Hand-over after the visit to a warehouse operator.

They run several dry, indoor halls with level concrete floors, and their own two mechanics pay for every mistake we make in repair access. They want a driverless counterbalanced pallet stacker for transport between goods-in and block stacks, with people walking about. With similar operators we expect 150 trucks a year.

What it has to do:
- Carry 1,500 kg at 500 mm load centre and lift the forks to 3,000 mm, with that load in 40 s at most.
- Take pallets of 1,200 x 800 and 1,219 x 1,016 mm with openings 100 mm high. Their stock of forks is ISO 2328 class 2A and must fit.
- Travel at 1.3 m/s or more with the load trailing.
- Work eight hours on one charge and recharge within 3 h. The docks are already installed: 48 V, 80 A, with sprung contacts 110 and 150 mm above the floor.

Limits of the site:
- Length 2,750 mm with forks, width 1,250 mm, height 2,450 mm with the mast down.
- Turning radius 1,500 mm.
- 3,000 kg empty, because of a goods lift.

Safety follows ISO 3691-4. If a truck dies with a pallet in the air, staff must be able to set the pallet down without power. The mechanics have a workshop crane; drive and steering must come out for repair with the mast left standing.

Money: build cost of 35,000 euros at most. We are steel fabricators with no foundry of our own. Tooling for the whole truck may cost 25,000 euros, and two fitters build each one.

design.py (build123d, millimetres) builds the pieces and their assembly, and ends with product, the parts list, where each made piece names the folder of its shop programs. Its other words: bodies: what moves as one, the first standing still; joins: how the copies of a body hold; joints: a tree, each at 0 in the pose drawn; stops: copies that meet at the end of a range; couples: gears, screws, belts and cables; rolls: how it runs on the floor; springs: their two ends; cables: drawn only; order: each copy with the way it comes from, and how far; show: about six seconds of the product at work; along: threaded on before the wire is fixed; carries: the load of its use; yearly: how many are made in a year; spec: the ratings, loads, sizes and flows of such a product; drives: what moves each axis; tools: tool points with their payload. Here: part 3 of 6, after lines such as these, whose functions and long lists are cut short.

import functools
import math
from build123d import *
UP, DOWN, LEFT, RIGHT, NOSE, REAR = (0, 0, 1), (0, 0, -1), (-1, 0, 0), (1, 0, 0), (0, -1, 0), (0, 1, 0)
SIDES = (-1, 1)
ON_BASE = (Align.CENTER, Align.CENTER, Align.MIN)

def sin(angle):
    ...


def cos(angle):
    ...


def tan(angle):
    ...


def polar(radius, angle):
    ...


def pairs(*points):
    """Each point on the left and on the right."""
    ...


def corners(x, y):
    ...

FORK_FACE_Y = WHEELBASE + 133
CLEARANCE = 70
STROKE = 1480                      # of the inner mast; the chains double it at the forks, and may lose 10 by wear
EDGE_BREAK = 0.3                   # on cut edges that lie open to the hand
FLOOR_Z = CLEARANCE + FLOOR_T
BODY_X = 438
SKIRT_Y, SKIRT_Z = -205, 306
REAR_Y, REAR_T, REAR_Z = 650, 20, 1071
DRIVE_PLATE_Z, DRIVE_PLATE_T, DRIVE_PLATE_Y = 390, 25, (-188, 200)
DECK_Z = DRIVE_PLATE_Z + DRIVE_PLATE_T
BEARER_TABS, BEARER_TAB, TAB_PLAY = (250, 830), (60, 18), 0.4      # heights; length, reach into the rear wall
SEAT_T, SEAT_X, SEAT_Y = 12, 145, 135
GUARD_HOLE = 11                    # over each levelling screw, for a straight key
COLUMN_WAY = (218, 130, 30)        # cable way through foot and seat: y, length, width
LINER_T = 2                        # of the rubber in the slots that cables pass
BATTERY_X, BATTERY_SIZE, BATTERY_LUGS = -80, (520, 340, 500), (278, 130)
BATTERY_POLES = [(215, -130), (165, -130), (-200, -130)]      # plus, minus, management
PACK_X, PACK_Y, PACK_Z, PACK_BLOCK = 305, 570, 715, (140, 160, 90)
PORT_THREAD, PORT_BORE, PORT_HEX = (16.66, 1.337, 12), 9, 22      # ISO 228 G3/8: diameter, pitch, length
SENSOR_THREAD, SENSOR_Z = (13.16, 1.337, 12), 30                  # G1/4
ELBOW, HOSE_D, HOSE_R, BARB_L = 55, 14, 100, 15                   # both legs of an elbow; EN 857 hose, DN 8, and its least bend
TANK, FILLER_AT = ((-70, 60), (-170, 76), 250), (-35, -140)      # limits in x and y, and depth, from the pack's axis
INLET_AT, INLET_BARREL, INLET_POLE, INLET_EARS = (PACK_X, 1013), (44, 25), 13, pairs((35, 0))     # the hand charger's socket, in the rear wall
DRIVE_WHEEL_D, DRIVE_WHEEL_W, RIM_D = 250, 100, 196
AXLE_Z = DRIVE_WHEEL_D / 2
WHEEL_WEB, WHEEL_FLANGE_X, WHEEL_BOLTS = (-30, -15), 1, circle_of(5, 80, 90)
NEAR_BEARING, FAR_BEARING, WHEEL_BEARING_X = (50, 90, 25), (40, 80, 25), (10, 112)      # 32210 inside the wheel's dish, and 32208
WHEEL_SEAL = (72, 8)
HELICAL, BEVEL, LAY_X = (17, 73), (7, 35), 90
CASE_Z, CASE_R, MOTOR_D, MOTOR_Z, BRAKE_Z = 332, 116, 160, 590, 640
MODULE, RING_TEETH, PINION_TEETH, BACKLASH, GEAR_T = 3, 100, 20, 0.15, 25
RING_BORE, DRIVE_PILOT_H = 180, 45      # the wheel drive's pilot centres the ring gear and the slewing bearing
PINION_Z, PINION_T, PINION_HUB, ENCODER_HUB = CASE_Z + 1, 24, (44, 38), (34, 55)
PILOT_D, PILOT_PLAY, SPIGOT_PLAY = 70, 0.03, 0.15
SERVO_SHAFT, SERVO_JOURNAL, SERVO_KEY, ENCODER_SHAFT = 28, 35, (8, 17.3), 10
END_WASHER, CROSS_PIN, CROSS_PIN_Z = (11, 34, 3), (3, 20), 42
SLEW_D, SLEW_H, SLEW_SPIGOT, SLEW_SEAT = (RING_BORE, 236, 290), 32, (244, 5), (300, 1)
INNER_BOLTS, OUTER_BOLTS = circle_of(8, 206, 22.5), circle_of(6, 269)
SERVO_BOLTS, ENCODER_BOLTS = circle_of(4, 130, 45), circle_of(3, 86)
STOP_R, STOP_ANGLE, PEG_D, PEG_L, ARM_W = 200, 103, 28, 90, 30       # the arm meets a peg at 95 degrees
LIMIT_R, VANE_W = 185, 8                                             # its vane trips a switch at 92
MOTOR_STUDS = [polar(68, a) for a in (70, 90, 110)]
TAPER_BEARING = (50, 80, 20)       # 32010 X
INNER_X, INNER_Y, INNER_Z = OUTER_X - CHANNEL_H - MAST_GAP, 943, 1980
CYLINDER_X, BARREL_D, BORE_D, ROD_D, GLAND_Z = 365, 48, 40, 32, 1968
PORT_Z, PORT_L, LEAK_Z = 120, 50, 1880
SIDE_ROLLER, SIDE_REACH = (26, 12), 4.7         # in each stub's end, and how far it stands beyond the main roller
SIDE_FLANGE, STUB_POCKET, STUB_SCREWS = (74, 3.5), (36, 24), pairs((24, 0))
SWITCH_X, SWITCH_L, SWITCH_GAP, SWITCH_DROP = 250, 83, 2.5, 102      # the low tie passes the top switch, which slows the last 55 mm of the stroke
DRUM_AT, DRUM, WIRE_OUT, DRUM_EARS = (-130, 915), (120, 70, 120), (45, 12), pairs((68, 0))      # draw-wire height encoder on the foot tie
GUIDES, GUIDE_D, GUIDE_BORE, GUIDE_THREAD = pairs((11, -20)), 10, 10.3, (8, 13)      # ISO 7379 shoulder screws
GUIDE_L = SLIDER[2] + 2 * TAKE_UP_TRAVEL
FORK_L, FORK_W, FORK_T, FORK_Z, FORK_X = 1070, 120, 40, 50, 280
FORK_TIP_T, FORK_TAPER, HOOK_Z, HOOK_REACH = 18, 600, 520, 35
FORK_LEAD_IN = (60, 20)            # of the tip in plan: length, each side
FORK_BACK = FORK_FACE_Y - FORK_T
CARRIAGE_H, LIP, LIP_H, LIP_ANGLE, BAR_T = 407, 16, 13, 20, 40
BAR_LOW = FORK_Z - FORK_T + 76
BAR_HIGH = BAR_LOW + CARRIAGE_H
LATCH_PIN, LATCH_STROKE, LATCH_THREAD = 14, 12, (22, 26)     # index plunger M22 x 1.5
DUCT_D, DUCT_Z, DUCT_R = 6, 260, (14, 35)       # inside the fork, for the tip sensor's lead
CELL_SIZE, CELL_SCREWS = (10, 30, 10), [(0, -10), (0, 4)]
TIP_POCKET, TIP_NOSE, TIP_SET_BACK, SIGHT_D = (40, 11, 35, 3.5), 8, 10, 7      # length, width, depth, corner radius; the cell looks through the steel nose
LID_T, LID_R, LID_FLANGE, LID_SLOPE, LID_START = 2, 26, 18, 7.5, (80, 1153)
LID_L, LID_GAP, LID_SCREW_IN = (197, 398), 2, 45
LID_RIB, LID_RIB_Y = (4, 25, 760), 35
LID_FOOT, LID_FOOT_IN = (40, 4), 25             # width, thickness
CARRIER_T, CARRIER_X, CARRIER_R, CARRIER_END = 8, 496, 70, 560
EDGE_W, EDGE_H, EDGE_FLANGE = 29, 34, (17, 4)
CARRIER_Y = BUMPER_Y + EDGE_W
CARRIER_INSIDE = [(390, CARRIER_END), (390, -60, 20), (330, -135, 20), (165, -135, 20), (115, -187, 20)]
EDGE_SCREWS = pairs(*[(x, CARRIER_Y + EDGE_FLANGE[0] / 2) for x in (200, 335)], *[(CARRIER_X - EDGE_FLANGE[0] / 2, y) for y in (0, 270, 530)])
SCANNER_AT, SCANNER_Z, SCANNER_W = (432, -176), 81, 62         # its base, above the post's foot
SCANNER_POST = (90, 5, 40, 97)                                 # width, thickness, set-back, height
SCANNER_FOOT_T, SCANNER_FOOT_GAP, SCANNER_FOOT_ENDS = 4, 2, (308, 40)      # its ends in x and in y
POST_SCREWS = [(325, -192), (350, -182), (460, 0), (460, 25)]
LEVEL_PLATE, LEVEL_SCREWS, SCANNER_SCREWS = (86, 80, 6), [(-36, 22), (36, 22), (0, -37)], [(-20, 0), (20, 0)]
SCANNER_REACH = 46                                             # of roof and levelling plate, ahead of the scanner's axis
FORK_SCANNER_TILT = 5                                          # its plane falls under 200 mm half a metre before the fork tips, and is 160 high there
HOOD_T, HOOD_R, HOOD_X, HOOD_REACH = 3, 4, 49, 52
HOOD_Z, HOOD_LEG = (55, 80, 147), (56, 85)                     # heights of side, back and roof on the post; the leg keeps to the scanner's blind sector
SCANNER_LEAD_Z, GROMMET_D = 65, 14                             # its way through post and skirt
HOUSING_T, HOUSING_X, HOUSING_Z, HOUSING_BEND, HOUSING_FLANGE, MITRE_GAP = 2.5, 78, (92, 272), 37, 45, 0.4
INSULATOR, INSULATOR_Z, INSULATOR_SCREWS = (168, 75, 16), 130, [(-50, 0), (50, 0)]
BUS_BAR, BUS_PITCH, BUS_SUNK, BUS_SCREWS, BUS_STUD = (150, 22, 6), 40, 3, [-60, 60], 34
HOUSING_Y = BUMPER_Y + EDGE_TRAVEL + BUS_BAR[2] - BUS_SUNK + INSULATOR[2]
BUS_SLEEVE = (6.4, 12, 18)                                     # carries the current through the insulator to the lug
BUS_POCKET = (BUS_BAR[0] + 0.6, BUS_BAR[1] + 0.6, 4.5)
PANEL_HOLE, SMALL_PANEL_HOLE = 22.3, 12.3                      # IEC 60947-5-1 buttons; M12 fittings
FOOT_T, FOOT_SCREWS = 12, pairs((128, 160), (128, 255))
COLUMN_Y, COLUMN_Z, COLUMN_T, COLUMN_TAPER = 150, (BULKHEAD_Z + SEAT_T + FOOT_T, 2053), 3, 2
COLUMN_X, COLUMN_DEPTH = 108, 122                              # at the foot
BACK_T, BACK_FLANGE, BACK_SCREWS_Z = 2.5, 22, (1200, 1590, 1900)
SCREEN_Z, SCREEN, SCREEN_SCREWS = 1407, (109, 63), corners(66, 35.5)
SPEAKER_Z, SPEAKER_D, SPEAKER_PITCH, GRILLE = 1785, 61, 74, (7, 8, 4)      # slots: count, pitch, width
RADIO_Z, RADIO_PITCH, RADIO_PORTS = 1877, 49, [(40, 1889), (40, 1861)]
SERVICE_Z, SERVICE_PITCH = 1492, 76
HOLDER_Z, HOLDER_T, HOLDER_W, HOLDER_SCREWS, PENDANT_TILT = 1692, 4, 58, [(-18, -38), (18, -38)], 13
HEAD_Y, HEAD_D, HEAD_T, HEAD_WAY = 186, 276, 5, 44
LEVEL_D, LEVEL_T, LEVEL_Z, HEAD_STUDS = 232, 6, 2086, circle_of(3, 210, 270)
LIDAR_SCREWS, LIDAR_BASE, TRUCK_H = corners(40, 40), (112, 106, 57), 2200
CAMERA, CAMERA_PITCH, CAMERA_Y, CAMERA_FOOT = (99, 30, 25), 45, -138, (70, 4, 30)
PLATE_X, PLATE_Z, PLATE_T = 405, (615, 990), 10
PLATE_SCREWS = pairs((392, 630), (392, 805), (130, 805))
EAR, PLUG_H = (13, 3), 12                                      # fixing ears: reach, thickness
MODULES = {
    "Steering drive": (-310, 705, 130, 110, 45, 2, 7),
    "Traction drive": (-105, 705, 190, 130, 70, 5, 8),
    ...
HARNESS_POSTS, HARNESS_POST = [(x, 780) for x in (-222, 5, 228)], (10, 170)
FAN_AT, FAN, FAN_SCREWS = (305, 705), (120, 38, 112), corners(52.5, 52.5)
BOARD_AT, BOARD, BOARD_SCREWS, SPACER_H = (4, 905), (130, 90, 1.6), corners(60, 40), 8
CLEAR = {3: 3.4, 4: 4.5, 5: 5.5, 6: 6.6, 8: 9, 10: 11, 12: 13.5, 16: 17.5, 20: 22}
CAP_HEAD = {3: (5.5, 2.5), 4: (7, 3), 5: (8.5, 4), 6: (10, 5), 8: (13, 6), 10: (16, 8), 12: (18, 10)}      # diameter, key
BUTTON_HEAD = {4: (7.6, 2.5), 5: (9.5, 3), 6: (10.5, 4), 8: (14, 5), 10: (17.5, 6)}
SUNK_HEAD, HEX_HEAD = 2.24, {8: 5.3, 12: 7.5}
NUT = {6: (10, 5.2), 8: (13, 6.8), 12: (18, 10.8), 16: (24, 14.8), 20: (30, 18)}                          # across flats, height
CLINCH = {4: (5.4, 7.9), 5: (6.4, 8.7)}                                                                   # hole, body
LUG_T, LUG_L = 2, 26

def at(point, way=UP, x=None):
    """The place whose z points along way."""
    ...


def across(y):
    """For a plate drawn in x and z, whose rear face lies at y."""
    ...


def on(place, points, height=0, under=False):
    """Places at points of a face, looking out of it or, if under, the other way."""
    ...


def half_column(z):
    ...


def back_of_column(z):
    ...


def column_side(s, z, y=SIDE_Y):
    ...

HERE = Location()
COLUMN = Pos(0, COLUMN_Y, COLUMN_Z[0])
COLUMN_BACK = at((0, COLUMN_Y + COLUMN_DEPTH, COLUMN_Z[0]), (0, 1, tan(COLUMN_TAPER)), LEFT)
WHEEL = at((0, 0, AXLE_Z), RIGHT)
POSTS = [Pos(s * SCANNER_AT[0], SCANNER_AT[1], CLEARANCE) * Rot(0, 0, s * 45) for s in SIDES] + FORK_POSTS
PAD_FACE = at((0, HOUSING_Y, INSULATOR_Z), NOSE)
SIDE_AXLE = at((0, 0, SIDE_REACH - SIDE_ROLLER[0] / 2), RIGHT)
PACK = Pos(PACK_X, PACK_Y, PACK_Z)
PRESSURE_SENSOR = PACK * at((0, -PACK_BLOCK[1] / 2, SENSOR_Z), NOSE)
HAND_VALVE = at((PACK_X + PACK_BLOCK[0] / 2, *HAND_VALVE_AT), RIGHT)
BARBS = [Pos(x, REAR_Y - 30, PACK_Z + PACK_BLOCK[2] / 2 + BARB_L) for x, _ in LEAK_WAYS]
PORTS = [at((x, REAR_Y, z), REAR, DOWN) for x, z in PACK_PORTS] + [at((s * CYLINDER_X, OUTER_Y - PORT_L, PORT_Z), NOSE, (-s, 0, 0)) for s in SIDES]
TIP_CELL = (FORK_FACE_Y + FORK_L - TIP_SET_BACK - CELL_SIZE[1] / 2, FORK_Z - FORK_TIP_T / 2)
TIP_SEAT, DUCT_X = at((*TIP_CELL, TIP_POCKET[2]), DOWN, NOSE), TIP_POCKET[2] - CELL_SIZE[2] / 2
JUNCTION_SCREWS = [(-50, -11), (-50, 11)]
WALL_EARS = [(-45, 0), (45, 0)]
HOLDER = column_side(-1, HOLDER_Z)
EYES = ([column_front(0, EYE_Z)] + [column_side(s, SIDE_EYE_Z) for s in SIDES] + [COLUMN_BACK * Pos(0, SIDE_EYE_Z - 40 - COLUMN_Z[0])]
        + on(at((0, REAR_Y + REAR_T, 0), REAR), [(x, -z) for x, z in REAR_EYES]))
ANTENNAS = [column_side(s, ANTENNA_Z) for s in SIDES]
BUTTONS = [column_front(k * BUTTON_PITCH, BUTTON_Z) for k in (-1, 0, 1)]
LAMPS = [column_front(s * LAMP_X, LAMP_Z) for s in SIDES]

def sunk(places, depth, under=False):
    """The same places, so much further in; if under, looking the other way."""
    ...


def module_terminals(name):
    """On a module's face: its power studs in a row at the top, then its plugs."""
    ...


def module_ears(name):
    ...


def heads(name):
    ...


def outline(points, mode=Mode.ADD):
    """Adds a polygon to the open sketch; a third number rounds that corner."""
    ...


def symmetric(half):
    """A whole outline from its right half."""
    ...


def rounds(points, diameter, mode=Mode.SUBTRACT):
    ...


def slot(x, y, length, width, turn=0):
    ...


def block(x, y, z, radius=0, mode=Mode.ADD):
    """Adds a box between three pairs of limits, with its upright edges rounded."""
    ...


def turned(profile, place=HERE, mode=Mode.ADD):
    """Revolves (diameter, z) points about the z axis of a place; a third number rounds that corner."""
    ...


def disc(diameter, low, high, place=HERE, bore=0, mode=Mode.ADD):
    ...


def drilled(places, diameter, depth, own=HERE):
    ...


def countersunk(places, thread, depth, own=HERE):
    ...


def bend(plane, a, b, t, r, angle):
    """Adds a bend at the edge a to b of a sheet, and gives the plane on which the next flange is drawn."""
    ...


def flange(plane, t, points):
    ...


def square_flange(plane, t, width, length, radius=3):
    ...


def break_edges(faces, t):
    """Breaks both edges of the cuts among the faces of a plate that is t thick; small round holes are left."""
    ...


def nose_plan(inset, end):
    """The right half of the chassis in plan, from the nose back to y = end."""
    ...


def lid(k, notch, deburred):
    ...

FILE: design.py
def make_front_lid(deburred=True):
    """Open to the rear round the column."""
    return lid(0, [(COLUMN_X + 1, LID_L[0]), (COLUMN_X + 1, COLUMN_Y - LID_START[0] - 2, 3)], deburred)


def make_battery_lid(deburred=True):
    return lid(1, [], deburred)


def make_lid_rib():
    with BuildPart() as rib:
        Box(*LID_RIB)
    return rib.part


def make_lid_foot():
    """Lies in a lid's bend and stands on the side wall, so that the screw holes line up."""
    width, t = LID_FOOT
    with BuildPart() as foot:
        with BuildSketch():
            Circle(LID_R)
            Rectangle(LID_R, LID_R, align=Align.MIN, mode=Mode.INTERSECT)
            Rectangle(width - LID_R, LID_R, align=(Align.MAX, Align.MIN))
        extrude(amount=t)
    return foot.part


def make_bumper_carrier(deburred=True):
    own = Pos(0, 0, CLEARANCE - CARRIER_T)
    with BuildPart() as carrier:
        with BuildSketch():
            outline(symmetric([(CARRIER_X, CARRIER_Y, CARRIER_R), (CARRIER_X, CARRIER_END), *CARRIER_INSIDE]))
            rounds(EDGE_SCREWS + pairs(*POST_SCREWS), 6)
        extrude(amount=CARRIER_T)
        if deburred:
            break_edges(carrier.faces(), CARRIER_T)
        countersunk(heads("Carrier screw"), 8, CARRIER_T, own)
    return carrier.part


def make_scanner_foot():
    """Lies on the bumper's carrier between skirt and contact edge; the post stands in its notch."""
    (first, last), (width, _, back, _), gap = SCANNER_FOOT_ENDS, SCANNER_POST, SCANNER_FOOT_GAP
    inset = EDGE_FLANGE[0] + gap
    with BuildPart() as foot:
        with BuildSketch():
            outline([(first, CARRIER_Y + inset, 8), (CARRIER_X - inset, CARRIER_Y + inset, CARRIER_R - inset), (CARRIER_X - inset, last, 8), (first, last)])
            outline(symmetric(nose_plan(-gap, 2 * last)), Mode.SUBTRACT)
            with Locations(Pos(0, 0, -CLEARANCE) * POSTS[1] * Pos(0, back)):
                Rectangle(width + TAB_PLAY, back, align=(Align.CENTER, Align.MIN), mode=Mode.SUBTRACT)
            rounds(POST_SCREWS, CLEAR[6])
        extrude(amount=SCANNER_FOOT_T)
    return foot.part


def make_scanner_post():
    """Stands behind the scanner, which hangs from its roof and looks to -y."""
    width, t, back, height = SCANNER_POST
    radius = t + 2
    with BuildPart() as post:
        upright = Plane(across(back + t))
        flange(upright, t, symmetric([(width / 2, 0), (width / 2, height - radius)]))
        square_flange(bend(upright, (-width / 2, height - radius), (width / 2, height - radius), t, radius, 90), t, width, back + SCANNER_REACH - radius, 20)
        drilled(on(HERE, LEVEL_SCREWS, height + t), CLEAR[5], t)
        drilled([at((0, back, SCANNER_LEAD_Z), NOSE)], GROMMET_D, t)
    return post.part


def make_scanner_hood_right():
    """Roof, back and outer side over the fork scanner, drawn about its post; the leg stands on the fender, and sets the post's lean."""
    (_, post_t, back, _), (side_z, back_z, roof_z), (near, far) = SCANNER_POST, HOOD_Z, HOOD_LEG
    rear, top = back + post_t - HOOD_R, roof_z - HOOD_R
    sole = lambda y: (y, (back - y) * tan(FORK_SCANNER_TILT))
    side = [(-HOOD_REACH, top), (rear, top), (far, side_z, 20), sole(far), sole(near), (near, side_z, 5), (-HOOD_REACH, side_z, 15)]
    with BuildPart() as hood:
        roof = Plane.XY.offset(roof_z)
        flange(roof, HOOD_T, [(-HOOD_X, -HOOD_REACH), (HOOD_X, -HOOD_REACH, 15), (HOOD_X, rear), (-HOOD_X, rear)])
        flange(bend(roof, (-HOOD_X, -HOOD_REACH), (-HOOD_X, rear), HOOD_T, HOOD_R, -90), HOOD_T, [(y + HOOD_REACH, top - z, *r) for y, z, *r in side])
        square_flange(bend(roof, (HOOD_T - HOOD_X, rear), (HOOD_X, rear), HOOD_T, HOOD_R, -90), HOOD_T, 2 * HOOD_X - HOOD_T, top - back_z)
        drilled(on(HERE, LEVEL_SCREWS, roof_z + HOOD_T), GUARD_HOLE, HOOD_T)
    return hood.part


def make_scanner_hood_left():
    with BuildPart() as hood:
        mirror(make_scanner_hood_right(), Plane.YZ)
    return hood.part


def make_levelling_plate():
    with BuildPart() as plate:
        with BuildSketch():
            with Locations((0, LEVEL_PLATE[1] / 2 - SCANNER_REACH)):
                RectangleRounded(*LEVEL_PLATE[:2], 10)
            rounds(LEVEL_SCREWS, 5)
        extrude(amount=LEVEL_PLATE[2])
        countersunk(on(HERE, SCANNER_SCREWS, LEVEL_PLATE[2]), 4, LEVEL_PLATE[2])
    return plate.part


def make_charging_housing(deburred=True):
    """A hat section with a sloping roof; its face lies on z = 0 and looks up."""
    t, r, (low, high) = HOUSING_T, HOUSING_T, HOUSING_Z
    slope = (SKIRT_Y - HOUSING_Y - t - (2 * r + t) * (1 - cos(HOUSING_BEND))) / sin(HOUSING_BEND)
    spread = r * sin(HOUSING_BEND) + slope * cos(HOUSING_BEND) - MITRE_GAP
    face, own, top = Plane.XY.offset(-t), across(HOUSING_Y), high + spread
    with BuildPart() as housing:
        flange(face, t, symmetric([(HOUSING_X, low), (HOUSING_X, high)]))
        side = bend(face, (-HOUSING_X, low), (-HOUSING_X, high), t, r, -HOUSING_BEND)
        with BuildPart() as wall:
            flange(side, t, [(0, 0), (high - low, 0), (top - low, slope), (0, slope)])
            if deburred:
                break_edges(wall.faces().sort_by(Axis.Y)[-1:], t)
        seat = bend(side, (0, slope), (top - low, slope), t, r, HOUSING_BEND)
        if deburred:
            break_edges(housing.faces().sort_by(Axis.Y)[:1], t)
        with BuildPart() as brim:
            square_flange(seat, t, top - low, HOUSING_FLANGE, 4)
            if deburred:
                break_edges(brim.faces().sort_by(Axis.X)[:-1], t)
        mirror(about=Plane.YZ)
        roof = bend(face, (-HOUSING_X, high), (HOUSING_X, high), t, r, -HOUSING_BEND)
        with BuildPart() as hip:
            flange(roof, t, [(0, 0), (2 * HOUSING_X, 0), (2 * HOUSING_X + spread, slope), (-spread, slope)])
            if deburred:
                break_edges(hip.faces().sort_by(Axis.Y)[1:], t)
        drilled(heads("Housing screw"), CLEAR[8], 5, own)
        drilled(heads("Insulator screw"), CLINCH[5][0], 20, own)
        drilled(heads("Terminal screw"), 22, 25, own)
    return housing.part


def make_insulator():
    with BuildPart() as pad:
        block((-INSULATOR[0] / 2, INSULATOR[0] / 2), (-INSULATOR[1] / 2, INSULATOR[1] / 2), (0, INSULATOR[2]))
        with BuildSketch(Plane.XY.offset(INSULATOR[2])):
            with GridLocations(0, BUS_PITCH, 1, 2):
                RectangleRounded(*BUS_POCKET)
        extrude(amount=-BUS_SUNK, mode=Mode.SUBTRACT)
        countersunk(heads("Insulator screw"), 5, INSULATOR[2], PAD_FACE)
        drilled(heads("Bar screw"), 5, 20, PAD_FACE)
        drilled(heads("Terminal screw"), BUS_SLEEVE[1] + 0.5, 20, PAD_FACE)
    return pad.part


def make_charging_bar():
    with BuildPart() as bar:
        with BuildSketch():
            RectangleRounded(*BUS_BAR[:2], 4.5)
        extrude(amount=BUS_BAR[2])
        countersunk(on(HERE, [(x, 0) for x in BUS_SCREWS], BUS_BAR[2]), 5, BUS_BAR[2])
        countersunk([Pos(BUS_STUD, 0, BUS_BAR[2])], 6, BUS_BAR[2])
    return bar.part


# ================================================================ column
def tapered_channel(face, t, half, height, depth):
    """A front that narrows upward on face, from 0 to height, and a flange folded back along each edge; depth: the flanges' width at the foot and at the top."""
    lean, fold = tan(COLUMN_TAPER), 2 * t
    low, high = half - fold / cos(COLUMN_TAPER), half - fold / cos(COLUMN_TAPER) - height * lean
    length = height / cos(COLUMN_TAPER)
    flange(face, t, symmetric([(low, 0), (high, height)]))
    flange(bend(face, (-low, 0), (-high, height), t, t, -90), t, [(0, 0), (length, 0), (length, depth[1] - fold), (0, depth[0] - fold)])
    mirror(about=Plane.YZ)


def make_column(deburred=True):
    height = COLUMN_Z[1] - COLUMN_Z[0] - 2 * COLUMN_T * sin(COLUMN_TAPER)
    face = Plane(across(COLUMN_T))
    with BuildPart() as column:
        tapered_channel(face, COLUMN_T, COLUMN_X, height, (COLUMN_DEPTH, back_of_column(COLUMN_Z[1]) - COLUMN_Y))
        with BuildSketch(face.shift_origin((0, COLUMN_T, -COLUMN_Z[0]))):
            with Locations((0, SCREEN_Z)):
                RectangleRounded(SCREEN[0] + 1, SCREEN[1] + 1, 2)
            count, pitch, width = GRILLE
            for up in ((k - (count - 1) / 2) * pitch for k in range(count)):
                with Locations((0, SPEAKER_Z + up)):
                    SlotOverall(2 * math.sqrt((SPEAKER_D / 2) ** 2 - up ** 2), width)
            with Locations(*RADIO_PORTS):
                SlotOverall(26, 7)
        extrude(amount=COLUMN_T, mode=Mode.SUBTRACT)
        if deburred:
            break_edges(column.faces(Select.LAST), COLUMN_T)
            chamfer([e for e in column.edges() if e.length > height / 2 and e.center().Y > COLUMN_DEPTH / 2], EDGE_BREAK)      # the sides' free edges; both ends are welded
        drilled(BUTTONS + LAMPS + [column_side(1, SERVICE_Z)], PANEL_HOLE, 5, COLUMN)
        drilled(EYES[:3] + ANTENNAS + [pendant_inlet()], SMALL_PANEL_HOLE, 5, COLUMN)
        drilled(heads("Back screw") + heads("Screen screw") + heads("Speaker screw") + heads("Radio screw"), CLEAR[4], 5, COLUMN)
        drilled(heads("Service screw"), CLINCH[4][0], 9, COLUMN)
        drilled(heads("Holder screw"), CLINCH[5][0], 9, COLUMN)
    return column.part


def pendant_inlet():
    return column_side(-1, 1470)


def make_column_back():
    """Slides in between the column's sides."""
    gap = 4
    with BuildPart() as back:
        tapered_channel(Plane((0, gap, -BACK_T)), BACK_T, half_column(COLUMN_Z[0] + gap) - COLUMN_T - 0.1, COLUMN_Z[1] - COLUMN_Z[0] - 2 * gap, (BACK_FLANGE + 5,) * 2)
        drilled(heads("Back screw"), CLINCH[4][0], 8, COLUMN_BACK)
        drilled(EYES[3:4], SMALL_PANEL_HOLE, 5, COLUMN_BACK)
    return back.part


def make_column_foot():
    with BuildPart() as foot:
        with BuildSketch():
            outline(symmetric([(SEAT_X, SEAT_Y, 10), (SEAT_X, COLUMN_Y + COLUMN_DEPTH + 6, 10)]))
            slot(0, *COLUMN_WAY)
            rounds(FOOT_SCREWS, CLEAR[10])
        extrude(amount=FOOT_T)
    return foot.part


def make_head_disc():
    with BuildPart() as head:
        with BuildSketch():
            Circle(HEAD_D / 2)
            Circle(HEAD_WAY / 2, mode=Mode.SUBTRACT)
            rounds(HEAD_STUDS, CLEAR[8])
        extrude(amount=HEAD_T)
    return head.part


def make_lidar_disc():
    with BuildPart() as plate:
        with BuildSketch():
            Circle(LEVEL_D / 2)
            Circle(HEAD_WAY / 2, mode=Mode.SUBTRACT)
            rounds(HEAD_STUDS, CLEAR[8])
            rounds(LIDAR_SCREWS, CLEAR[5])
        extrude(amount=LEVEL_T)
    return plate.part


def make_pendant_holder():
    """The pendant's head rests on the sloping shelf; its grip hangs through the window."""
    with BuildPart() as holder:
        flange(Plane.XY, HOLDER_T, symmetric([(HOLDER_W / 2, -48, 5), (HOLDER_W / 2, 0)]))
        shelf = bend(Plane.XY, (-HOLDER_W / 2, 0), (HOLDER_W / 2, 0), HOLDER_T, HOLDER_T, 90 + COLUMN_TAPER + PENDANT_TILT)
        square_flange(shelf, HOLDER_T, HOLDER_W, 92, 5)
        with BuildSketch(shelf):
            with Locations((HOLDER_W / 2, 47)):
                RectangleRounded(36, 76, 3)
            with Locations((HOLDER_W / 2, 88)):
                Rectangle(14, 12)      # lets the cable in
        extrude(amount=HOLDER_T, mode=Mode.SUBTRACT)
        drilled(heads("Holder screw"), CLEAR[5], HOLDER_T, HOLDER)
    return holder.part


# ================================================================ electrical plate
def make_electrical_plate():
    with BuildPart() as plate:
        with BuildSketch():
            outline(symmetric([(PLATE_X, PLATE_Z[0], 8), (PLATE_X, PLATE_Z[1], 8)]))
            rounds([FAN_AT], FAN[2])
            rounds(PLATE_SCREWS, CLEAR[6])
            rounds([p for name in MODULES for p in module_ears(name)], 5)
            rounds([(FAN_AT[0] + x, FAN_AT[1] + z) for x, z in FAN_SCREWS], 4)
            rounds([(BOARD_AT[0] + x, BOARD_AT[1] + z) for x, z in BOARD_SCREWS], 3)
            rounds(HARNESS_POSTS, 6)
        extrude(amount=PLATE_T)
    return plate.part


def make_signal_board():
    """Switches the lamps, light strips and fan, and reads the start button and the safety controller's trip contact, for the computer on RS-485."""
    with BuildPart() as board:
        with BuildSketch():
            Rectangle(*BOARD[:2])
            rounds(BOARD_SCREWS, 3.2)
        extrude(amount=BOARD[2])
    return board.part


# ================================================================ standard parts
def hexagon(across_flats, low, high, mode=Mode.ADD):
    with BuildSketch(Plane.XY.offset(low), mode=Mode.PRIVATE) as section:
        RegularPolygon(across_flats / 2, 6, major_radius=False)
    extrude(section.sketch, high - low, mode=mode)


@functools.cache
def standard_screw(standard, d, length):
    shank = [(0, -length), (d - 0.8, -length), (d, 0.4 - length)]
    with BuildPart() as screw:
        if standard == "ISO4762":
            head, key = CAP_HEAD[d]
            turned([*shank, (d, 0), (head, 0), (head, 0.9 * d), (head - 0.2 * d, d), (0, d)])
            hexagon(key, 0.45 * d, d, Mode.SUBTRACT)
        elif standard == "ISO7380":
            head, key = BUTTON_HEAD[d]
            turned([*shank, (d, 0), (head, 0), (head, 0.1 * d), (0.8 * head, 0.38 * d), (1.25 * key, 0.55 * d), (0, 0.55 * d)])
            hexagon(key, 0.2 * d, d, Mode.SUBTRACT)
        elif standard == "ISO4017":
            turned([*shank, (d, 0), (0, 0)])
            hexagon(NUT[d][0], 0, HEX_HEAD[d])
        else:
            turned([*shank, (d, (1 - SUNK_HEAD) * d / 2), (SUNK_HEAD * d, 0), (0, 0)])
            hexagon(round(1.3 * d) / 2, -0.4 * d, 0, Mode.SUBTRACT)
    return screw.part


def make_nut(d, across_flats=None, height=None):
    with BuildPart() as nut:
        hexagon(across_flats or NUT[d][0], 0, height or NUT[d][1])
        Hole(d / 2)
    return nut.part


def make_lock_nut(d):
    across_flats, height = NUT[d]
    with BuildPart() as nut:
        add(make_nut(d))
        turned([(d, height), (0.94 * across_flats, height), (0.8 * across_flats, height + 0.3 * d), (d, height + 0.3 * d)])
    return nut.part


def make_clinch_nut(d):
    shank, body = CLINCH[d]
    return make_round([(d, -0.9), (shank, -0.9), (shank, 0), (body, 0), (body, 2), (d, 2)])


def make_cable_lug():
    """Its barrel points along x."""
    with BuildPart() as lug:
        block((-6, 14), (-6, 6), (0, LUG_T), 3)
        disc(8, 12, LUG_L, at((0, 0, 4.5), RIGHT))
        drilled([Pos(0, 0, LUG_T)], 6.4, LUG_T)
    return lug.part


def make_ring(bore, outside, height):
    with BuildPart() as ring:
        disc(outside, 0, height, bore=bore)
    return ring.part


def make_circlip(bore, outside, height, gap):
    with BuildPart() as clip:
        disc(outside, 0, height, bore=bore)
        block((0, outside), (-gap / 2, gap / 2), (0, height), mode=Mode.SUBTRACT)
    return clip.part


def make_round(profile):
    with BuildPart() as piece:
        turned(profile)
    return piece.part


def make_rod(d, length):
    return make_round([(0, 0), (d - 1, 0), (d, -0.5), (d, 0.5 - length), (d - 1, -length), (0, -length)])


def make_dowel(d, length):
    return make_round([(0, 0), (0.8 * d, 0), (d, 0.1 * d), (d, length - 0.1 * d), (0.8 * d, length), (0, length)])


def make_race(bore, middle, outside, height, inner, drop=0):
    ridge = [(middle, height / 2 - 7), (middle + 12, height / 2 - 2), (middle + 12, height / 2 + 2), (middle, height / 2 + 7)]
    if inner:
        return make_round([(bore, 0), (middle, 0), *ridge, (middle, height), (bore, height)])
    low, high = (drop, height + drop) if drop else (0.5, height - 0.5)
    return make_round([(middle + 0.1, low), *[(d + 0.1, z) for d, z in ridge], (middle + 0.1, high), (outside - 2, high), (outside, high - 1), (outside, low + 1), (outside - 2, low)])


def make_taper_ring(cone):
    bore, outside, width = TAPER_BEARING
    return make_round([(bore, 0), (68, 0), (62, width), (bore, width)] if cone else [(68.1, 0), (outside, 0), (outside, width), (62.1, width)])


def make_grommet(length, hole=GROMMET_D, bore=5.1):
    return make_round([(bore, 2), (hole + 4, 2), (hole + 5, 0), (hole + 0.4, 0), (hole + 0.4, 1 - length), (hole - 1, -length), (bore, -length)])


def make_liner(length, width, depth):
    with BuildPart() as liner:
        for grow, reach in ((0.4, -depth), (4 * LINER_T, LINER_T)):
            with BuildSketch():
                SlotOverall(length + grow, width + grow)
                SlotOverall(length - 2 * LINER_T, width - 2 * LINER_T, mode=Mode.SUBTRACT)
            extrude(amount=reach)
    return liner.part


def make_harness_post():
    d, length = HARNESS_POST
    return make_round([(0, -PLATE_T), (6, -PLATE_T), (6, 0), (d, 0), (d, length - 1), (d - 2, length), (0, length)])


def make_tyre(inside, outside, width):
    return make_round([(inside, 0), (outside - 4, 0), (outside, 6), (outside, width - 6), (outside - 4, width), (inside, width)])


# ================================================================ bought units: wheel drive and steering
def make_gear_case():
    lay, (near, far), (seal, lip) = Pos(LAY_X, 0), WHEEL_BEARING_X, WHEEL_SEAL
    nose, shoulder, end = near - lip, near + NEAR_BEARING[2], far + FAR_BEARING[2] + 1
    with BuildPart() as case:
        disc(2 * CASE_R, 258, CASE_Z)
        disc(166, 258, CASE_Z, lay)
        block((54, 140), (-46, 46), (AXLE_Z, 258), 12)
        turned([(0, nose), (112, nose), (124, 54), (164, 54), (164, 120), (104, end + 8), (0, end + 8)], WHEEL)
        block((-ARM_W / 2, ARM_W / 2), (100, STOP_R + 8), (288, 322), 3)
        block((-VANE_W / 2, VANE_W / 2), (LIMIT_R - 12, LIMIT_R + 12), (322, 330))
        turned([(0, nose), (seal, nose), (seal, near), (NEAR_BEARING[1], near), (NEAR_BEARING[1], shoulder), (80, shoulder), (80, 65), (148, 65), (148, far), (FAR_BEARING[1], far),
                (FAR_BEARING[1], end), (0, end)], WHEEL, Mode.SUBTRACT)
        turned([(0, 170), (40, 170), (40, 200), (52, 200), (52, 270), (152, 270), (152, 304), (0, 304)], lay, Mode.SUBTRACT)
        disc(44, 270, CASE_Z, mode=Mode.SUBTRACT)
        drilled(on(HERE, INNER_BOLTS, CASE_Z), 10, 22)
    return case.part


def make_motor_stator():
    pilot, top = RING_BORE - SPIGOT_PLAY, CASE_Z + DRIVE_PILOT_H
    with BuildPart() as stator:
        turned([(30, CASE_Z), (pilot, CASE_Z), (pilot, top - 2), (pilot - 2, top), (MOTOR_D, top), (MOTOR_D, MOTOR_Z - 3), (MOTOR_D - 6, MOTOR_Z), (30, MOTOR_Z),
                (30, 582), (52, 582), (52, 567), (144, 567), (144, 540), (91, 540), (91, 390), (144, 390), (144, 357), (52, 357), (52, 342), (30, 342)])
        with Locations(*on(HERE, MOTOR_STUDS, MOTOR_Z)):
            Cylinder(6, 22, align=ON_BASE)
    return stator.part


def make_motor_rotor():
    """With the helical pinion at its foot and the brake's disc at its head."""
    pinion_d = 2 * LAY_X * HELICAL[0] / sum(HELICAL) - 0.4
    return make_round([(0, 272), (pinion_d, 272), (pinion_d, 302), (25, 302), (25, 357.05), (31, 357.05), (31, 390), (90, 390), (90, 540), (31, 540), (31, 566.95), (25, 566.95),
                       (25, 597), (96, 597), (96, 605), (25, 605), (25, 630), (10, 630), (10, 660), (0, 660)])


def make_motor_brake():
    return make_round([(28, MOTOR_Z), (112, MOTOR_Z), (112, BRAKE_Z - 2), (108, BRAKE_Z), (28, BRAKE_Z), (28, 605.3), (100, 605.3), (100, 596.7), (28, 596.7)])


def make_layshaft():
    """The helical wheel and the bevel pinion, drawn at their pitch surfaces."""
    wheel_d, slope = 2 * LAY_X * HELICAL[1] / sum(HELICAL) - 0.4, 2 * BEVEL[0] / BEVEL[1]
    return make_round([(0, AXLE_Z + 48), (48 * slope - 0.6, AXLE_Z + 48), (70 * slope - 0.6, AXLE_Z + 70), (27.4, 199.95), (25, 199.95), (25, 270.05), (31, 270.05), (31, 274), (wheel_d, 274),
                       (wheel_d, 300), (120, 300), (120, 292), (44, 292), (44, 300), (0, 300)])


def make_wheel_shaft():
    """The wheel's flange and the crown wheel."""
    slope, (near, _, near_w), (far, _, far_w) = BEVEL[0] / BEVEL[1], NEAR_BEARING, FAR_BEARING
    first, second = WHEEL_BEARING_X[0] + near_w + 0.05, WHEEL_BEARING_X[1] - 0.05
    with BuildPart() as shaft:
        turned([(0, WHEEL_WEB[0]), (48, WHEEL_WEB[0]), (49.9, WHEEL_WEB[0] + 1), (49.9, WHEEL_WEB[1]), (104, WHEEL_WEB[1]), (104, WHEEL_FLANGE_X), (near, WHEEL_FLANGE_X), (near, first),
                (58, first), (58, 67), (140, 67), (140, LAY_X - 70 * slope), (96, LAY_X - 48 * slope), (96, 75), (48, 75), (48, second), (far, second), (far, second + far_w), (0, second + far_w)])
        drilled(on(HERE, WHEEL_BOLTS, WHEEL_FLANGE_X), 12, WHEEL_FLANGE_X - WHEEL_WEB[1])
    return shaft.part


def make_drive_rim():
    half, (inner, outer) = DRIVE_WHEEL_W / 2, WHEEL_WEB
    with BuildPart() as rim:
        turned([(50, inner), (RIM_D - 24, inner), (RIM_D - 16, -half), (RIM_D, -half), (RIM_D, half), (RIM_D - 16, half), (RIM_D - 24, outer), (50, outer)])
        drilled(on(HERE, WHEEL_BOLTS, outer), CLEAR[12], outer - inner)
    return rim.part


def make_slewing_ring(inner):
    drop, spigot = DRIVE_PLATE_Z + SLEW_SEAT[1] - CASE_Z - GEAR_T - SLEW_H, SLEW_SPIGOT[0] - SPIGOT_PLAY
    seat, top = SLEW_H + drop, SLEW_H + drop + SLEW_SPIGOT[1]
    with BuildPart() as ring:
        add(make_race(*SLEW_D, SLEW_H, inner, drop))
        if not inner:
            turned([(SLEW_D[1] + 0.1, seat), (spigot, seat), (spigot, top - 1), (spigot - 2, top), (SLEW_D[1] + 0.1, top)])
        with Locations(*(INNER_BOLTS if inner else OUTER_BOLTS)):
            Hole(CLEAR[10] / 2 if inner else 6)
    return ring.part


def make_servo_case():
    """Its nose carries the output bearing down to 2 mm above the pinion."""
    nose, pilot, bore = PINION_Z + PINION_T + 2 - DECK_Z, PILOT_D - PILOT_PLAY, SERVO_JOURNAL + 0.1
    with BuildPart() as case:
        block((-58, 58), (-58, 58), (0, 10), 12)
        turned([(0, nose), (PILOT_D - 4, nose), (PILOT_D - 2, nose + 1), (PILOT_D - 2, -22), (pilot, -20), (pilot, 10), (90, 10), (90, 110), (0, 110)])
        block((-40, 40), (-40, 40), (110, 235), 14)
        for s in SIDES:
            disc(20, 235, 250, Pos(0, s * 20))
        drilled(on(HERE, SERVO_BOLTS, 10), CLEAR[8], 10)
        turned([(0, nose), (bore, nose), (bore, nose + 1.95), (60.1, nose + 1.95), (60.1, nose + 20.05), (bore, nose + 20.05), (bore, 14.95), (60.1, 14.95), (60.1, 40.05), (0, 40.05)], mode=Mode.SUBTRACT)
    return case.part


SHAFT_END, SHAFT_THREAD_L = PINION_T - PINION_HUB[1] + 1, 25


def make_servo_output():
    deck, seat, journal = DECK_Z - PINION_Z, SERVO_SHAFT - 0.02, SERVO_JOURNAL
    with BuildPart() as shaft:
        turned([(0, SHAFT_END), (seat - 2, SHAFT_END), (seat, SHAFT_END + 1), (seat, PINION_T), (journal, PINION_T), (journal, PINION_T + 4), (60, PINION_T + 4), (60, PINION_T + 22),
                (journal, PINION_T + 22), (journal, deck + 15), (60, deck + 15), (60, deck + 40), (0, deck + 40)])
        block((0, SERVO_KEY[1] - 0.3), (0.01 - SERVO_KEY[0] / 2, SERVO_KEY[0] / 2 - 0.01), (SHAFT_END + 3, PINION_T - 2))
        drilled([at((0, 0, SHAFT_END), DOWN)], 10, SHAFT_THREAD_L)
    return shaft.part


def make_encoder_case():
    with BuildPart() as case:
        turned([(ENCODER_SHAFT + 0.1, -6), (PILOT_D - 2, -6), (PILOT_D - PILOT_PLAY, -5), (PILOT_D - PILOT_PLAY, 0), (98, 0), (98, 6), (58, 6), (58, 56), (16, 56), (16, 68), (0, 68), (0, 20.05), (30.1, 20.05), (30.1, 9.95), (ENCODER_SHAFT + 0.1, 9.95)])
        drilled(on(HERE, ENCODER_BOLTS, 6), CLEAR[5], 6)
    return case.part


def make_encoder_shaft():
    deck = DECK_Z - PINION_Z
    with BuildPart() as shaft:
        turned([(0, 20), (ENCODER_SHAFT - 0.02, 20), (ENCODER_SHAFT - 0.02, deck + 10), (30, deck + 10), (30, deck + 20), (0, deck + 20)])
        drilled([at((-ENCODER_SHAFT / 2, 0, CROSS_PIN_Z), LEFT)], CROSS_PIN[0], ENCODER_SHAFT)
    return shaft.part


def make_proximity_switch():
    with BuildPart() as switch:
        turned([(0, -SWITCH_L), (12, -SWITCH_L), (12, 16), (8, 16), (8, 24), (0, 24)])
        hexagon(17, 0, 4)
    return switch.part


# ================================================================ bought units: hydraulics and mast fittings
PISTON_Z, PISTON_H = 380, 40


def make_cylinder_barrel():
    guide = PISTON_Z + PISTON_H + STROKE
    with BuildPart() as barrel:
        turned([(0, FLOOR_Z), (BARREL_D, FLOOR_Z), (BARREL_D, GLAND_Z - 2), (BARREL_D - 4, GLAND_Z), (ROD_D + 8, GLAND_Z), (ROD_D + 8, GLAND_Z - 7), (ROD_D + 0.1, GLAND_Z - 7), (ROD_D + 0.1, guide), (BORE_D, guide),
                (BORE_D, PORT_Z + 20), (10, PORT_Z + 20), (10, PORT_Z - 5), (0, PORT_Z - 5)])
        for z, boss, length, bore, stop in ((PORT_Z, 28, PORT_L, PORT_BORE, 0), (LEAK_Z, 14, 32, 4, ROD_D / 2)):
            disc(boss, BORE_D / 2 + 1, length, at((0, 0, z), NOSE))
            disc(bore, stop, length, at((0, 0, z), NOSE), mode=Mode.SUBTRACT)
        drilled([at((0, -PORT_L, PORT_Z), NOSE)], PORT_THREAD[0], PORT_THREAD[2] + 2)
        drilled([at((0, 0, FLOOR_Z), DOWN)], 10, 19)
    return barrel.part


def make_piston_rod():
    piston, low = BORE_D - 0.1, PISTON_Z
    with BuildPart() as rod:
        turned([(0, low), (piston, low), (piston, low + 10), (BORE_D - 8, low + 10), (BORE_D - 8, low + 18), (piston, low + 18), (piston, low + PISTON_H), (ROD_D, low + PISTON_H), (ROD_D, INNER_Z), (0, INNER_Z)])
        drilled([Pos(0, 0, INNER_Z)], 12, 26)
    return rod.part


def make_valve_block():
    """Gear pump, relief, check and proportional lowering valve; drawn about its middle on the pack's axis."""
    width, depth, height = PACK_BLOCK
    with BuildPart() as manifold:
        Box(width, depth, height)
        disc(36, depth / 2, depth / 2 + 55, at((30, 0, 0), NOSE))      # lowering valve
        disc(20, depth / 2, depth / 2 + 25, at((-30, 0, 0), NOSE))     # relief valve
        for barb in BARBS:                                             # bored through to the tank
            disc(8, -BARB_L, 0, PACK.inverse() * barb)
        drilled(BARBS, 4, BARB_L + height, PACK)
        drilled(sunk(heads("Pack screw"), REAR_T), 10, 24, PACK)
        for places, (d, _, length), bore in ((PORTS[:2], PORT_THREAD, PORT_BORE), ([PRESSURE_SENSOR, HAND_VALVE], SENSOR_THREAD, 4)):
            drilled(places, bore, 40, PACK)
            drilled(places, d, length + 2, PACK)
    return manifold.part


ADAPTOR_HEX, ADAPTOR_L = REAR_T + 2, REAR_T + 12


def make_port_adaptor():
    """Its long hexagon brings the hose's nut out beyond the rear wall."""
    d, _, length = PORT_THREAD
    with BuildPart() as adaptor:
        turned([(0, -length), (d - 1.6, -length), (d, 0.8 - length), (d, ADAPTOR_L - 0.8), (d - 1.6, ADAPTOR_L), (0, ADAPTOR_L)])
        hexagon(PORT_HEX, 0, ADAPTOR_HEX)
        Hole(PORT_BORE / 2)
    return adaptor.part

def make_hose_elbow():
    """Swivel nut, swept tube and the ferrule that is crimped on the hose, which leaves along x; drawn about the port."""
    nut = (ADAPTOR_HEX + 1, ADAPTOR_L + 6)
    with BuildPart() as elbow:
        with BuildLine(Plane.XZ) as path:
            FilletPolyline((0, ADAPTOR_L), (0, ELBOW), (ELBOW, ELBOW), radius=15)
        hexagon(PORT_HEX, *nut)
        disc(HOSE_D + 6, ELBOW - 35, ELBOW, at((0, 0, ELBOW), RIGHT))
        for d, mode in ((PORT_BORE + 3, Mode.ADD), (PORT_BORE - 1, Mode.SUBTRACT)):
            with BuildSketch(Plane.XY.offset(ADAPTOR_L)):
                Circle(d / 2)
            sweep(path=path.line, mode=mode)
        disc(PORT_THREAD[0], nut[0], ADAPTOR_L, mode=Mode.SUBTRACT)
    return elbow.part


PRESSURE_SENSOR_L = 55


def make_pressure_sensor():
    d, _, length = SENSOR_THREAD
    with BuildPart() as sensor:
        turned([(0, -length), (d - 1.6, -length), (d, 0.8 - length), (d, 0), (19, 0), (19, PRESSURE_SENSOR_L - 12), (12, PRESSURE_SENSOR_L - 12), (12, PRESSURE_SENSOR_L), (0, PRESSURE_SENSOR_L)])
        hexagon(19, 0, 10)
    return sensor.part


def make_hand_valve():
    """Lets the load down without power, for as long as its knob is pulled; its hexagon reaches out through the side wall."""
    (d, _, length), neck = SENSOR_THREAD, BODY_X + 12 - HAND_VALVE.position.X
    with BuildPart() as valve:
        turned([(0, -length), (d - 1.6, -length), (d, 0.8 - length), (d, neck), (8, neck), (8, neck + 10), (30, neck + 14), (30, neck + 22), (24, neck + 25), (0, neck + 25)])
        hexagon(19, 0, neck)
    return valve.part


def make_oil_tank():
    top = -PACK_BLOCK[2] / 2
    with BuildPart() as tank:
        block(*TANK[:2], (top - TANK[2], top), 20)
        turned([(0, top), (30, top), (30, top + 12), (42, top + 12), (42, top + 28), (36, top + 32), (0, top + 32)], Pos(FILLER_AT))      # filler and breather
    return tank.part


PUMP_STUDS = [polar(42, a) for a in (230, 270, 310)]


def make_pump_motor():
    base = PACK_BLOCK[2] / 2
    with BuildPart() as motor:
        turned([(0, base), (110, base), (110, base + 20), (130, base + 25), (130, base + 185), (120, base + 195), (0, base + 195)])
        with Locations(*on(HERE, PUMP_STUDS, base + 195)):
            Cylinder(6, 15, align=ON_BASE)
    return motor.part


ANCHOR_TOP = 62


def make_chain_anchor(rod):
    with BuildPart() as anchor:
        turned([(0, -rod), (14, -rod), (16, 1 - rod), (16, 24), (0, 24)])
        block((-15, 15), (-10, 10), (24, ANCHOR_TOP), 3)
        for s in SIDES:      # each slot takes two of the chain's plates
            block((s * 5 - 2.5, s * 5 + 2.5), (-10, 10), (ANCHOR_TOP - 22, ANCHOR_TOP), mode=Mode.SUBTRACT)
        disc(5.9, -18, 18, at((0, 0, ANCHOR_TOP - 10), RIGHT))      # the chain's pin
    return anchor.part


def make_side_roller_holder():
    (flange_d, flange_t), (d, width) = SIDE_FLANGE, SIDE_ROLLER
    body, low = STUB_POCKET[0] - 0.05, -STUB_POCKET[1]
    with BuildPart() as holder:
        turned([(0, low), (body - 2, low), (body, low + 1), (body, 0), (flange_d, 0), (flange_d, flange_t), (0, flange_t)])
        block((-width / 2 - 0.1, width / 2 + 0.1), (-d / 2 - 0.5, d / 2 + 0.5), (SIDE_REACH - d - 0.5, flange_t), mode=Mode.SUBTRACT)
        disc(10.1, -14.1, 14.1, SIDE_AXLE, mode=Mode.SUBTRACT)
        countersunk(on(HERE, STUB_SCREWS, flange_t), 5, flange_t)
    return holder.part


def make_side_roller():
    d, half = SIDE_ROLLER[0], SIDE_ROLLER[1] / 2
    return make_round([(0, -14), (10, -14), (10, -half), (d - 2, -half), (d, 1 - half), (d, half - 1), (d - 2, half), (10, half), (10, 14), (0, 14)])


WIRE_EYE_L = 18


def make_wire_eye():
    return make_round([(0, -WIRE_EYE_L), (6, -WIRE_EYE_L), (10, -12), (10, 0), (6, 0), (6, 12), (0, 12)])


def ears(points):
    block((points[0][0] - 7, points[1][0] + 7), (-14, 14), (0, EAR[1]), 4)
    drilled(on(HERE, points, EAR[1]), CLEAR[5], EAR[1])


DRUM_ENCODER = (58, 50)


def make_height_encoder():
    width, depth, height = DRUM
    with BuildPart() as encoder:
        block((-width / 2, width / 2), (-depth / 2, depth / 2), (0, height), 6)
        disc(DRUM_ENCODER[0], 0, DRUM_ENCODER[1], at((0, depth / 2, height / 2), REAR))
        disc(12, height, height + WIRE_OUT[1], Pos(WIRE_OUT[0], 0))
        ears(DRUM_EARS)
    return encoder.part


def make_mast_socket():
    with BuildPart() as socket:
        block((-30, 30), (-22, 22), (0, 66), 6)
        ears(WALL_EARS)
    return socket.part


def make_guide_screw():
    """Drawn about the shoulder that bears."""
    (thread, length), d, (head, key) = GUIDE_THREAD, GUIDE_D - 0.03, (16, 5)
    with BuildPart() as screw:
        turned([(0, -length), (thread - 1, -length), (thread, 0.5 - length), (thread, -2), (thread - 2, -2), (thread - 2, 0), (d, 0), (d, GUIDE_L), (head, GUIDE_L), (head, GUIDE_L + 6),
                (head - 2, GUIDE_L + 7), (0, GUIDE_L + 7)])
        hexagon(key, GUIDE_L + 3, GUIDE_L + 7, Mode.SUBTRACT)
    return screw.part


def make_charge_socket():
    """With its cap on."""
    d, length = INLET_BARREL
    with BuildPart() as socket:
        ears(INLET_EARS)
        turned([(0, -length), (d - 2, -length), (d, 1 - length), (d, 0), (d + 12, 0), (d + 12, EAR[1]), (d + 2, EAR[1]), (d + 2, 14), (d + 8, 14), (d + 8, 28), (d + 4, 30), (0, 30)])
    return socket.part


JUNCTION_BOX = ((-40, 42), (-29, 22), (0, 30))


def make_junction_box():
    with BuildPart() as box:
        block(*JUNCTION_BOX, 4)
        block((-57, -30), (-20, 20), (0, EAR[1]), 4)
        drilled(on(HERE, JUNCTION_SCREWS, EAR[1]), CLEAR[5], EAR[1])
    return box.part


def make_photocell():
    with BuildPart() as cell:
        Box(*CELL_SIZE, align=ON_BASE)
        drilled(on(HERE, CELL_SCREWS, CELL_SIZE[2]), CLEAR[3], CELL_SIZE[2])
    return cell.part


def duct_line():
    """From the back of the fork's shank, round the middle of its heel,"""
    shank = FORK_BACK + FORK_T / 2
    return [(FORK_BACK, DUCT_Z), (shank, DUCT_Z), (shank, FORK_Z - FORK_T / 2), (TIP_CELL[0] - CELL_SIZE[1] / 2, TIP_CELL[1])]


def make_fork():
    """A fork maker's sensor fork: the bar is gun-drilled, upset and bent hot, quenched and tempered, and its hooks are machined to ISO 2328."""
    tip, under, hook, lip = FORK_FACE_Y + FORK_L, FORK_Z - FORK_T, FORK_BACK - HOOK_REACH, FORK_BACK - LIP - 0.5
    upper, lower, (lead_in, aside), (length, width, depth, radius) = LIP_H - 1, LIP_H - 2, FORK_LEAD_IN, TIP_POCKET
    with BuildPart() as fork:
        with BuildSketch():
            outline([(FORK_BACK, under, 30), (tip - FORK_TAPER, under), (tip, FORK_Z - FORK_TIP_T), (tip, FORK_Z), (FORK_FACE_Y, FORK_Z, 20), (FORK_FACE_Y, HOOK_Z, 15),
                     (hook, HOOK_Z, 8), (hook, BAR_HIGH - upper), (lip - upper * tan(LIP_ANGLE), BAR_HIGH - upper), (lip, BAR_HIGH), (FORK_BACK, BAR_HIGH),
                     (FORK_BACK, BAR_LOW - 0.5), (lip, BAR_LOW - 0.5), (lip - (lower + 0.5) * tan(LIP_ANGLE), BAR_LOW + lower), (hook, BAR_LOW + lower), (hook, BAR_LOW - 25, 8), (FORK_BACK, BAR_LOW - 25)])
        extrude(amount=FORK_W)
        with BuildSketch(Plane.XZ):
            for side, inward in ((0, aside), (FORK_W, -aside)):
                outline([(tip - lead_in, side), (tip, side), (tip, side + inward)])
        extrude(amount=-FORK_Z, mode=Mode.SUBTRACT)
        block((tip - TIP_NOSE - length, tip - TIP_NOSE), (TIP_CELL[1] - width / 2, TIP_CELL[1] + width / 2), (0, depth), radius, Mode.SUBTRACT)
        drilled([at((tip, TIP_CELL[1], DUCT_X), RIGHT)], SIGHT_D, TIP_SET_BACK + radius)
        with BuildLine() as duct:
            FilletPolyline(*[(*p, DUCT_X) for p in duct_line()], radius=DUCT_R)
        with BuildSketch(Plane((*duct_line()[0], DUCT_X), z_dir=RIGHT)):
            Circle(DUCT_D / 2)
        sweep(path=duct.line, mode=Mode.SUBTRACT)
        drilled(on(TIP_SEAT, CELL_SCREWS), 3, 8)
        drilled([at((FORK_BACK - LIP / 2, HOOK_Z, FORK_W / 2), REAR)], LATCH_THREAD[0], HOOK_Z - BAR_HIGH)
    return fork.part


def make_fork_latch():
    (thread, length), bore, end = LATCH_THREAD, LATCH_PIN + 0.1, LATCH_STROKE - 4
    return make_round([(bore, -length), (thread, -length), (thread, 0), (thread + 6, 0), (thread + 6, 14), (bore, 14), (bore, end), (bore + 3, end), (bore + 3, -8), (bore, -8)])


def make_latch_pin():
    """The plunger's spring holds it down in a notch of the top bar; a quarter turn of the lifted knob holds it up."""
    d, tip = LATCH_PIN, -LATCH_THREAD[1] - LATCH_STROKE
    return make_round([(0, tip), (d - 2, tip), (d, tip + 1), (d, -8), (d + 3, -8), (d + 3, -4), (d, -4), (d, 16), (20, 16), (30, 22), (30, 31), (24, 35), (0, 35)])


# ================================================================ bought units: sensors, controls and supply
def make_battery():
    (width, depth, height), (lug_x, lug_y) = BATTERY_SIZE, BATTERY_LUGS
    with BuildPart() as battery:
        block((-width / 2, width / 2), (-depth / 2, depth / 2), (0, height - 25), 8)
        block((-width / 2 - 3, width / 2 + 3), (-depth / 2 - 3, depth / 2 + 3), (height - 25, height), 11)
        for s in SIDES:
            block((-lug_x - 16, lug_x + 16), (s * lug_y - 25, s * lug_y + 25), (0, 6), 6)
            disc(50, -5, 5, at((s * 150, 0, height + 15), REAR), 28)      # lifting eyes
        drilled(on(HERE, corners(*BATTERY_LUGS), 6), CLEAR[10], 6)
        with Locations(*on(HERE, BATTERY_POLES, height)):
            Cylinder(13, 20, align=ON_BASE)
    return battery.part


def make_module(name):
    _, _, width, height, depth, studs, _ = MODULES[name]
    with BuildPart() as module:
        block((-width / 2, width / 2), (-height / 2, height / 2), (0, depth), 5)
        block((8 - width / 2, width / 2 - 8), (-height / 2 - EAR[0], height / 2 + EAR[0]), (0, EAR[1]), 4)
        drilled(on(HERE, [(0, s * (height + EAR[0]) / 2) for s in SIDES], EAR[1]), CLEAR[5], EAR[1])
        for k, point in enumerate(module_terminals(name)):
            with Locations(Pos(*point, depth)):
                Cylinder(7, PLUG_H, align=ON_BASE) if k < studs else Box(16, 13, PLUG_H, align=ON_BASE)
    return module.part


def make_fan():
    size, depth, throat = FAN
    with BuildPart() as fan:
        block((-size / 2, size / 2), (-size / 2, size / 2), (0, depth), 6)
        Hole(throat / 2)
        disc(48, 0, depth)
        with PolarLocations(throat / 3, 5):
            with Locations(Pos(0, 0, depth / 2) * Rot(35, 0, 0)):
                Box(throat / 3 + 2, 30, 1.5)
        for low in (0, depth - 2):      # finger guards
            with BuildSketch(Plane.XY.offset(low)):
                for radius in (48, 40, 32):
                    Circle(radius + 1)
                    Circle(radius - 1, mode=Mode.SUBTRACT)
                for turn in (0, 90):
                    Rectangle(throat + 2, 3, turn)
            extrude(amount=2)
        drilled(on(HERE, FAN_SCREWS, depth), CLEAR[4], depth)
    return fan.part


def make_scanner():
    """Hangs from its base, with the optics below."""
    half = SCANNER_W / 2
    with BuildPart() as scanner:
        block((-half, half), (-half, half), (-32, 0), 8)
        turned([(0, -32), (50, -32), (42, -58), (38, -60), (0, -60)])
        drilled(on(HERE, SCANNER_SCREWS), 4, 8)
    return scanner.part


def make_lidar_base():
    width, depth, height = LIDAR_BASE
    with BuildPart() as base:
        block((-width / 2, width / 2), (-depth / 2, depth / 2), (0, height), 8)
        block((-30, 30), (-depth / 2 - 1, 2 - depth / 2), (16, 44), mode=Mode.SUBTRACT)      # display
        drilled(on(HERE, LIDAR_SCREWS, 0, True), 5, 11)
    return base.part


def make_lidar_head():
    low, top = LIDAR_BASE[2], TRUCK_H - LEVEL_Z - LEVEL_T
    return make_round([(0, low), (68, low), (68, low + 22), (62, low + 26), (62, top - 7), (93, top - 7), (93, top - 3), (80, top), (0, top)])


def make_depth_camera():
    length, height, depth = CAMERA
    with BuildPart() as camera:
        with BuildSketch():
            SlotOverall(length, height)
        extrude(amount=depth)
        with BuildSketch(Plane.XY.offset(depth)):
            SlotOverall(length - 8, height - 8)
        extrude(amount=-1.5, mode=Mode.SUBTRACT)
        drilled(on(HERE, [(-32, 0), (-14, 0), (12, 0), (32, 0)], depth - 1.5), 10, 1)
        drilled(on(HERE, pairs((CAMERA_PITCH / 2, 0)), 0, True), 4, 8)
    return camera.part


SCREEN_DEPTH, SPEAKER_DEPTH, RADIO_DEPTH = 26, 28, 26


def make_screen():
    with BuildPart() as screen:
        block((-74, 74), (-44, 44), (-COLUMN_T - SCREEN_DEPTH, -COLUMN_T), 5)
        block((-SCREEN[0] / 2, SCREEN[0] / 2), (-SCREEN[1] / 2, SCREEN[1] / 2), (-COLUMN_T, -0.5), 2)
        drilled(on(HERE, SCREEN_SCREWS, -COLUMN_T), 4, 9)
    return screen.part


def make_speaker():
    with BuildPart() as speaker:
        block((-9, 9), (-SPEAKER_PITCH / 2 - 6, SPEAKER_PITCH / 2 + 6), (-COLUMN_T - 6, -COLUMN_T), 5)
        turned([(0, -COLUMN_T - SPEAKER_DEPTH), (36, -COLUMN_T - SPEAKER_DEPTH), (SPEAKER_D + 3, -COLUMN_T - 6), (SPEAKER_D + 3, -COLUMN_T), (0, -COLUMN_T)])
        turned([(0, -14), (20, -14), (SPEAKER_D - 3, -COLUMN_T), (0, -COLUMN_T)], mode=Mode.SUBTRACT)
        drilled(on(HERE, [(0, s * SPEAKER_PITCH / 2) for s in SIDES], -COLUMN_T), 4, 6)
    return speaker.part


def make_radio():
    with BuildPart() as radio:
        block((-58, 58), (-34, 34), (-COLUMN_T - RADIO_DEPTH, -COLUMN_T), 5)
        drilled(on(HERE, [(0, s * RADIO_PITCH / 2) for s in SIDES], -COLUMN_T), 4, 9)
    return radio.part


def make_service_socket():
    with BuildPart() as socket:
        block((-24, 24), (-47, 47), (0, 4), 6)
        block((-23, 23), (-30, 30), (4, 18), 6)
        turned([(0, 18), (44, 18), (40, 24), (24, 27), (0, 27)])
        disc(21, -14, 0)
        drilled(on(HERE, [(0, s * SERVICE_PITCH / 2) for s in SIDES], 4), CLEAR[4], 4)
    return socket.part


def panel_fitting(thread, length, head):
    """A threaded barrel under z = 0, and a head above it."""
    return make_round([(0, -length), (thread - 1.5, -length), (thread - 1.5, 6 - length), (thread, 6 - length), (thread, 0), *head])


STOP_L, BUTTON_L, EYE_L, STEM_L = 42, 30, 32, 15


def make_stop_button():
    return panel_fitting(22, STOP_L, [(34, 0), (34, 3), (30, 8), (30, 22), (50, 37), (50, 42), (44, 42), (44, 37), (26, 24), (0, 24)])


def make_stop_cap():
    return make_round([(0, 24), (18, 24), (18, 31), (34, 35), (34, 39), (26, 41), (0, 41)])


def make_push_button():
    return panel_fitting(22, BUTTON_L, [(28, 0), (28, 1.5), (25, 3), (19, 3), (19, 2), (0, 2)])


def make_key_switch():
    with BuildPart() as switch:
        add(panel_fitting(22, BUTTON_L, [(28, 0), (28, 5), (24, 8), (0, 8)]))
        block((-1.5, 1.5), (-10, 10), (8, 28), 1)
    return switch.part


def make_warning_lamp():
    return panel_fitting(22, BUTTON_L, [(42, 0), (42, 4), (38, 10), (26, 15), (0, 17)])


def make_fisheye():
    return panel_fitting(12, EYE_L, [(15, 0), (15, 2), (11, 4), (6, 5.2), (0, 5.5)])


PENDANT_PLUG_L = 52


def make_pendant_plug():
    """With the dust cap that hangs on its strap."""
    with BuildPart() as plug:
        add(panel_fitting(12, STEM_L, [(22, 0), (22, 6), (30, 8), (30, 30), (22, 36), (14, PENDANT_PLUG_L), (0, PENDANT_PLUG_L)]))
        block((-2, 2), (-48, -10), (12, 16))
        disc(26, 4, 24, Pos(0, -58))
    return plug.part


def make_antenna():
    with BuildPart() as antenna:
        add(panel_fitting(12, STEM_L, [(16, 0), (16, 8), (10, 10), (10, 56), (0, 56)]))
        with BuildSketch(Plane.XZ):
            outline(symmetric([(5, 50), (10, 72), (10, 156, 8)]))
        extrude(amount=4, both=True)
    return antenna.part
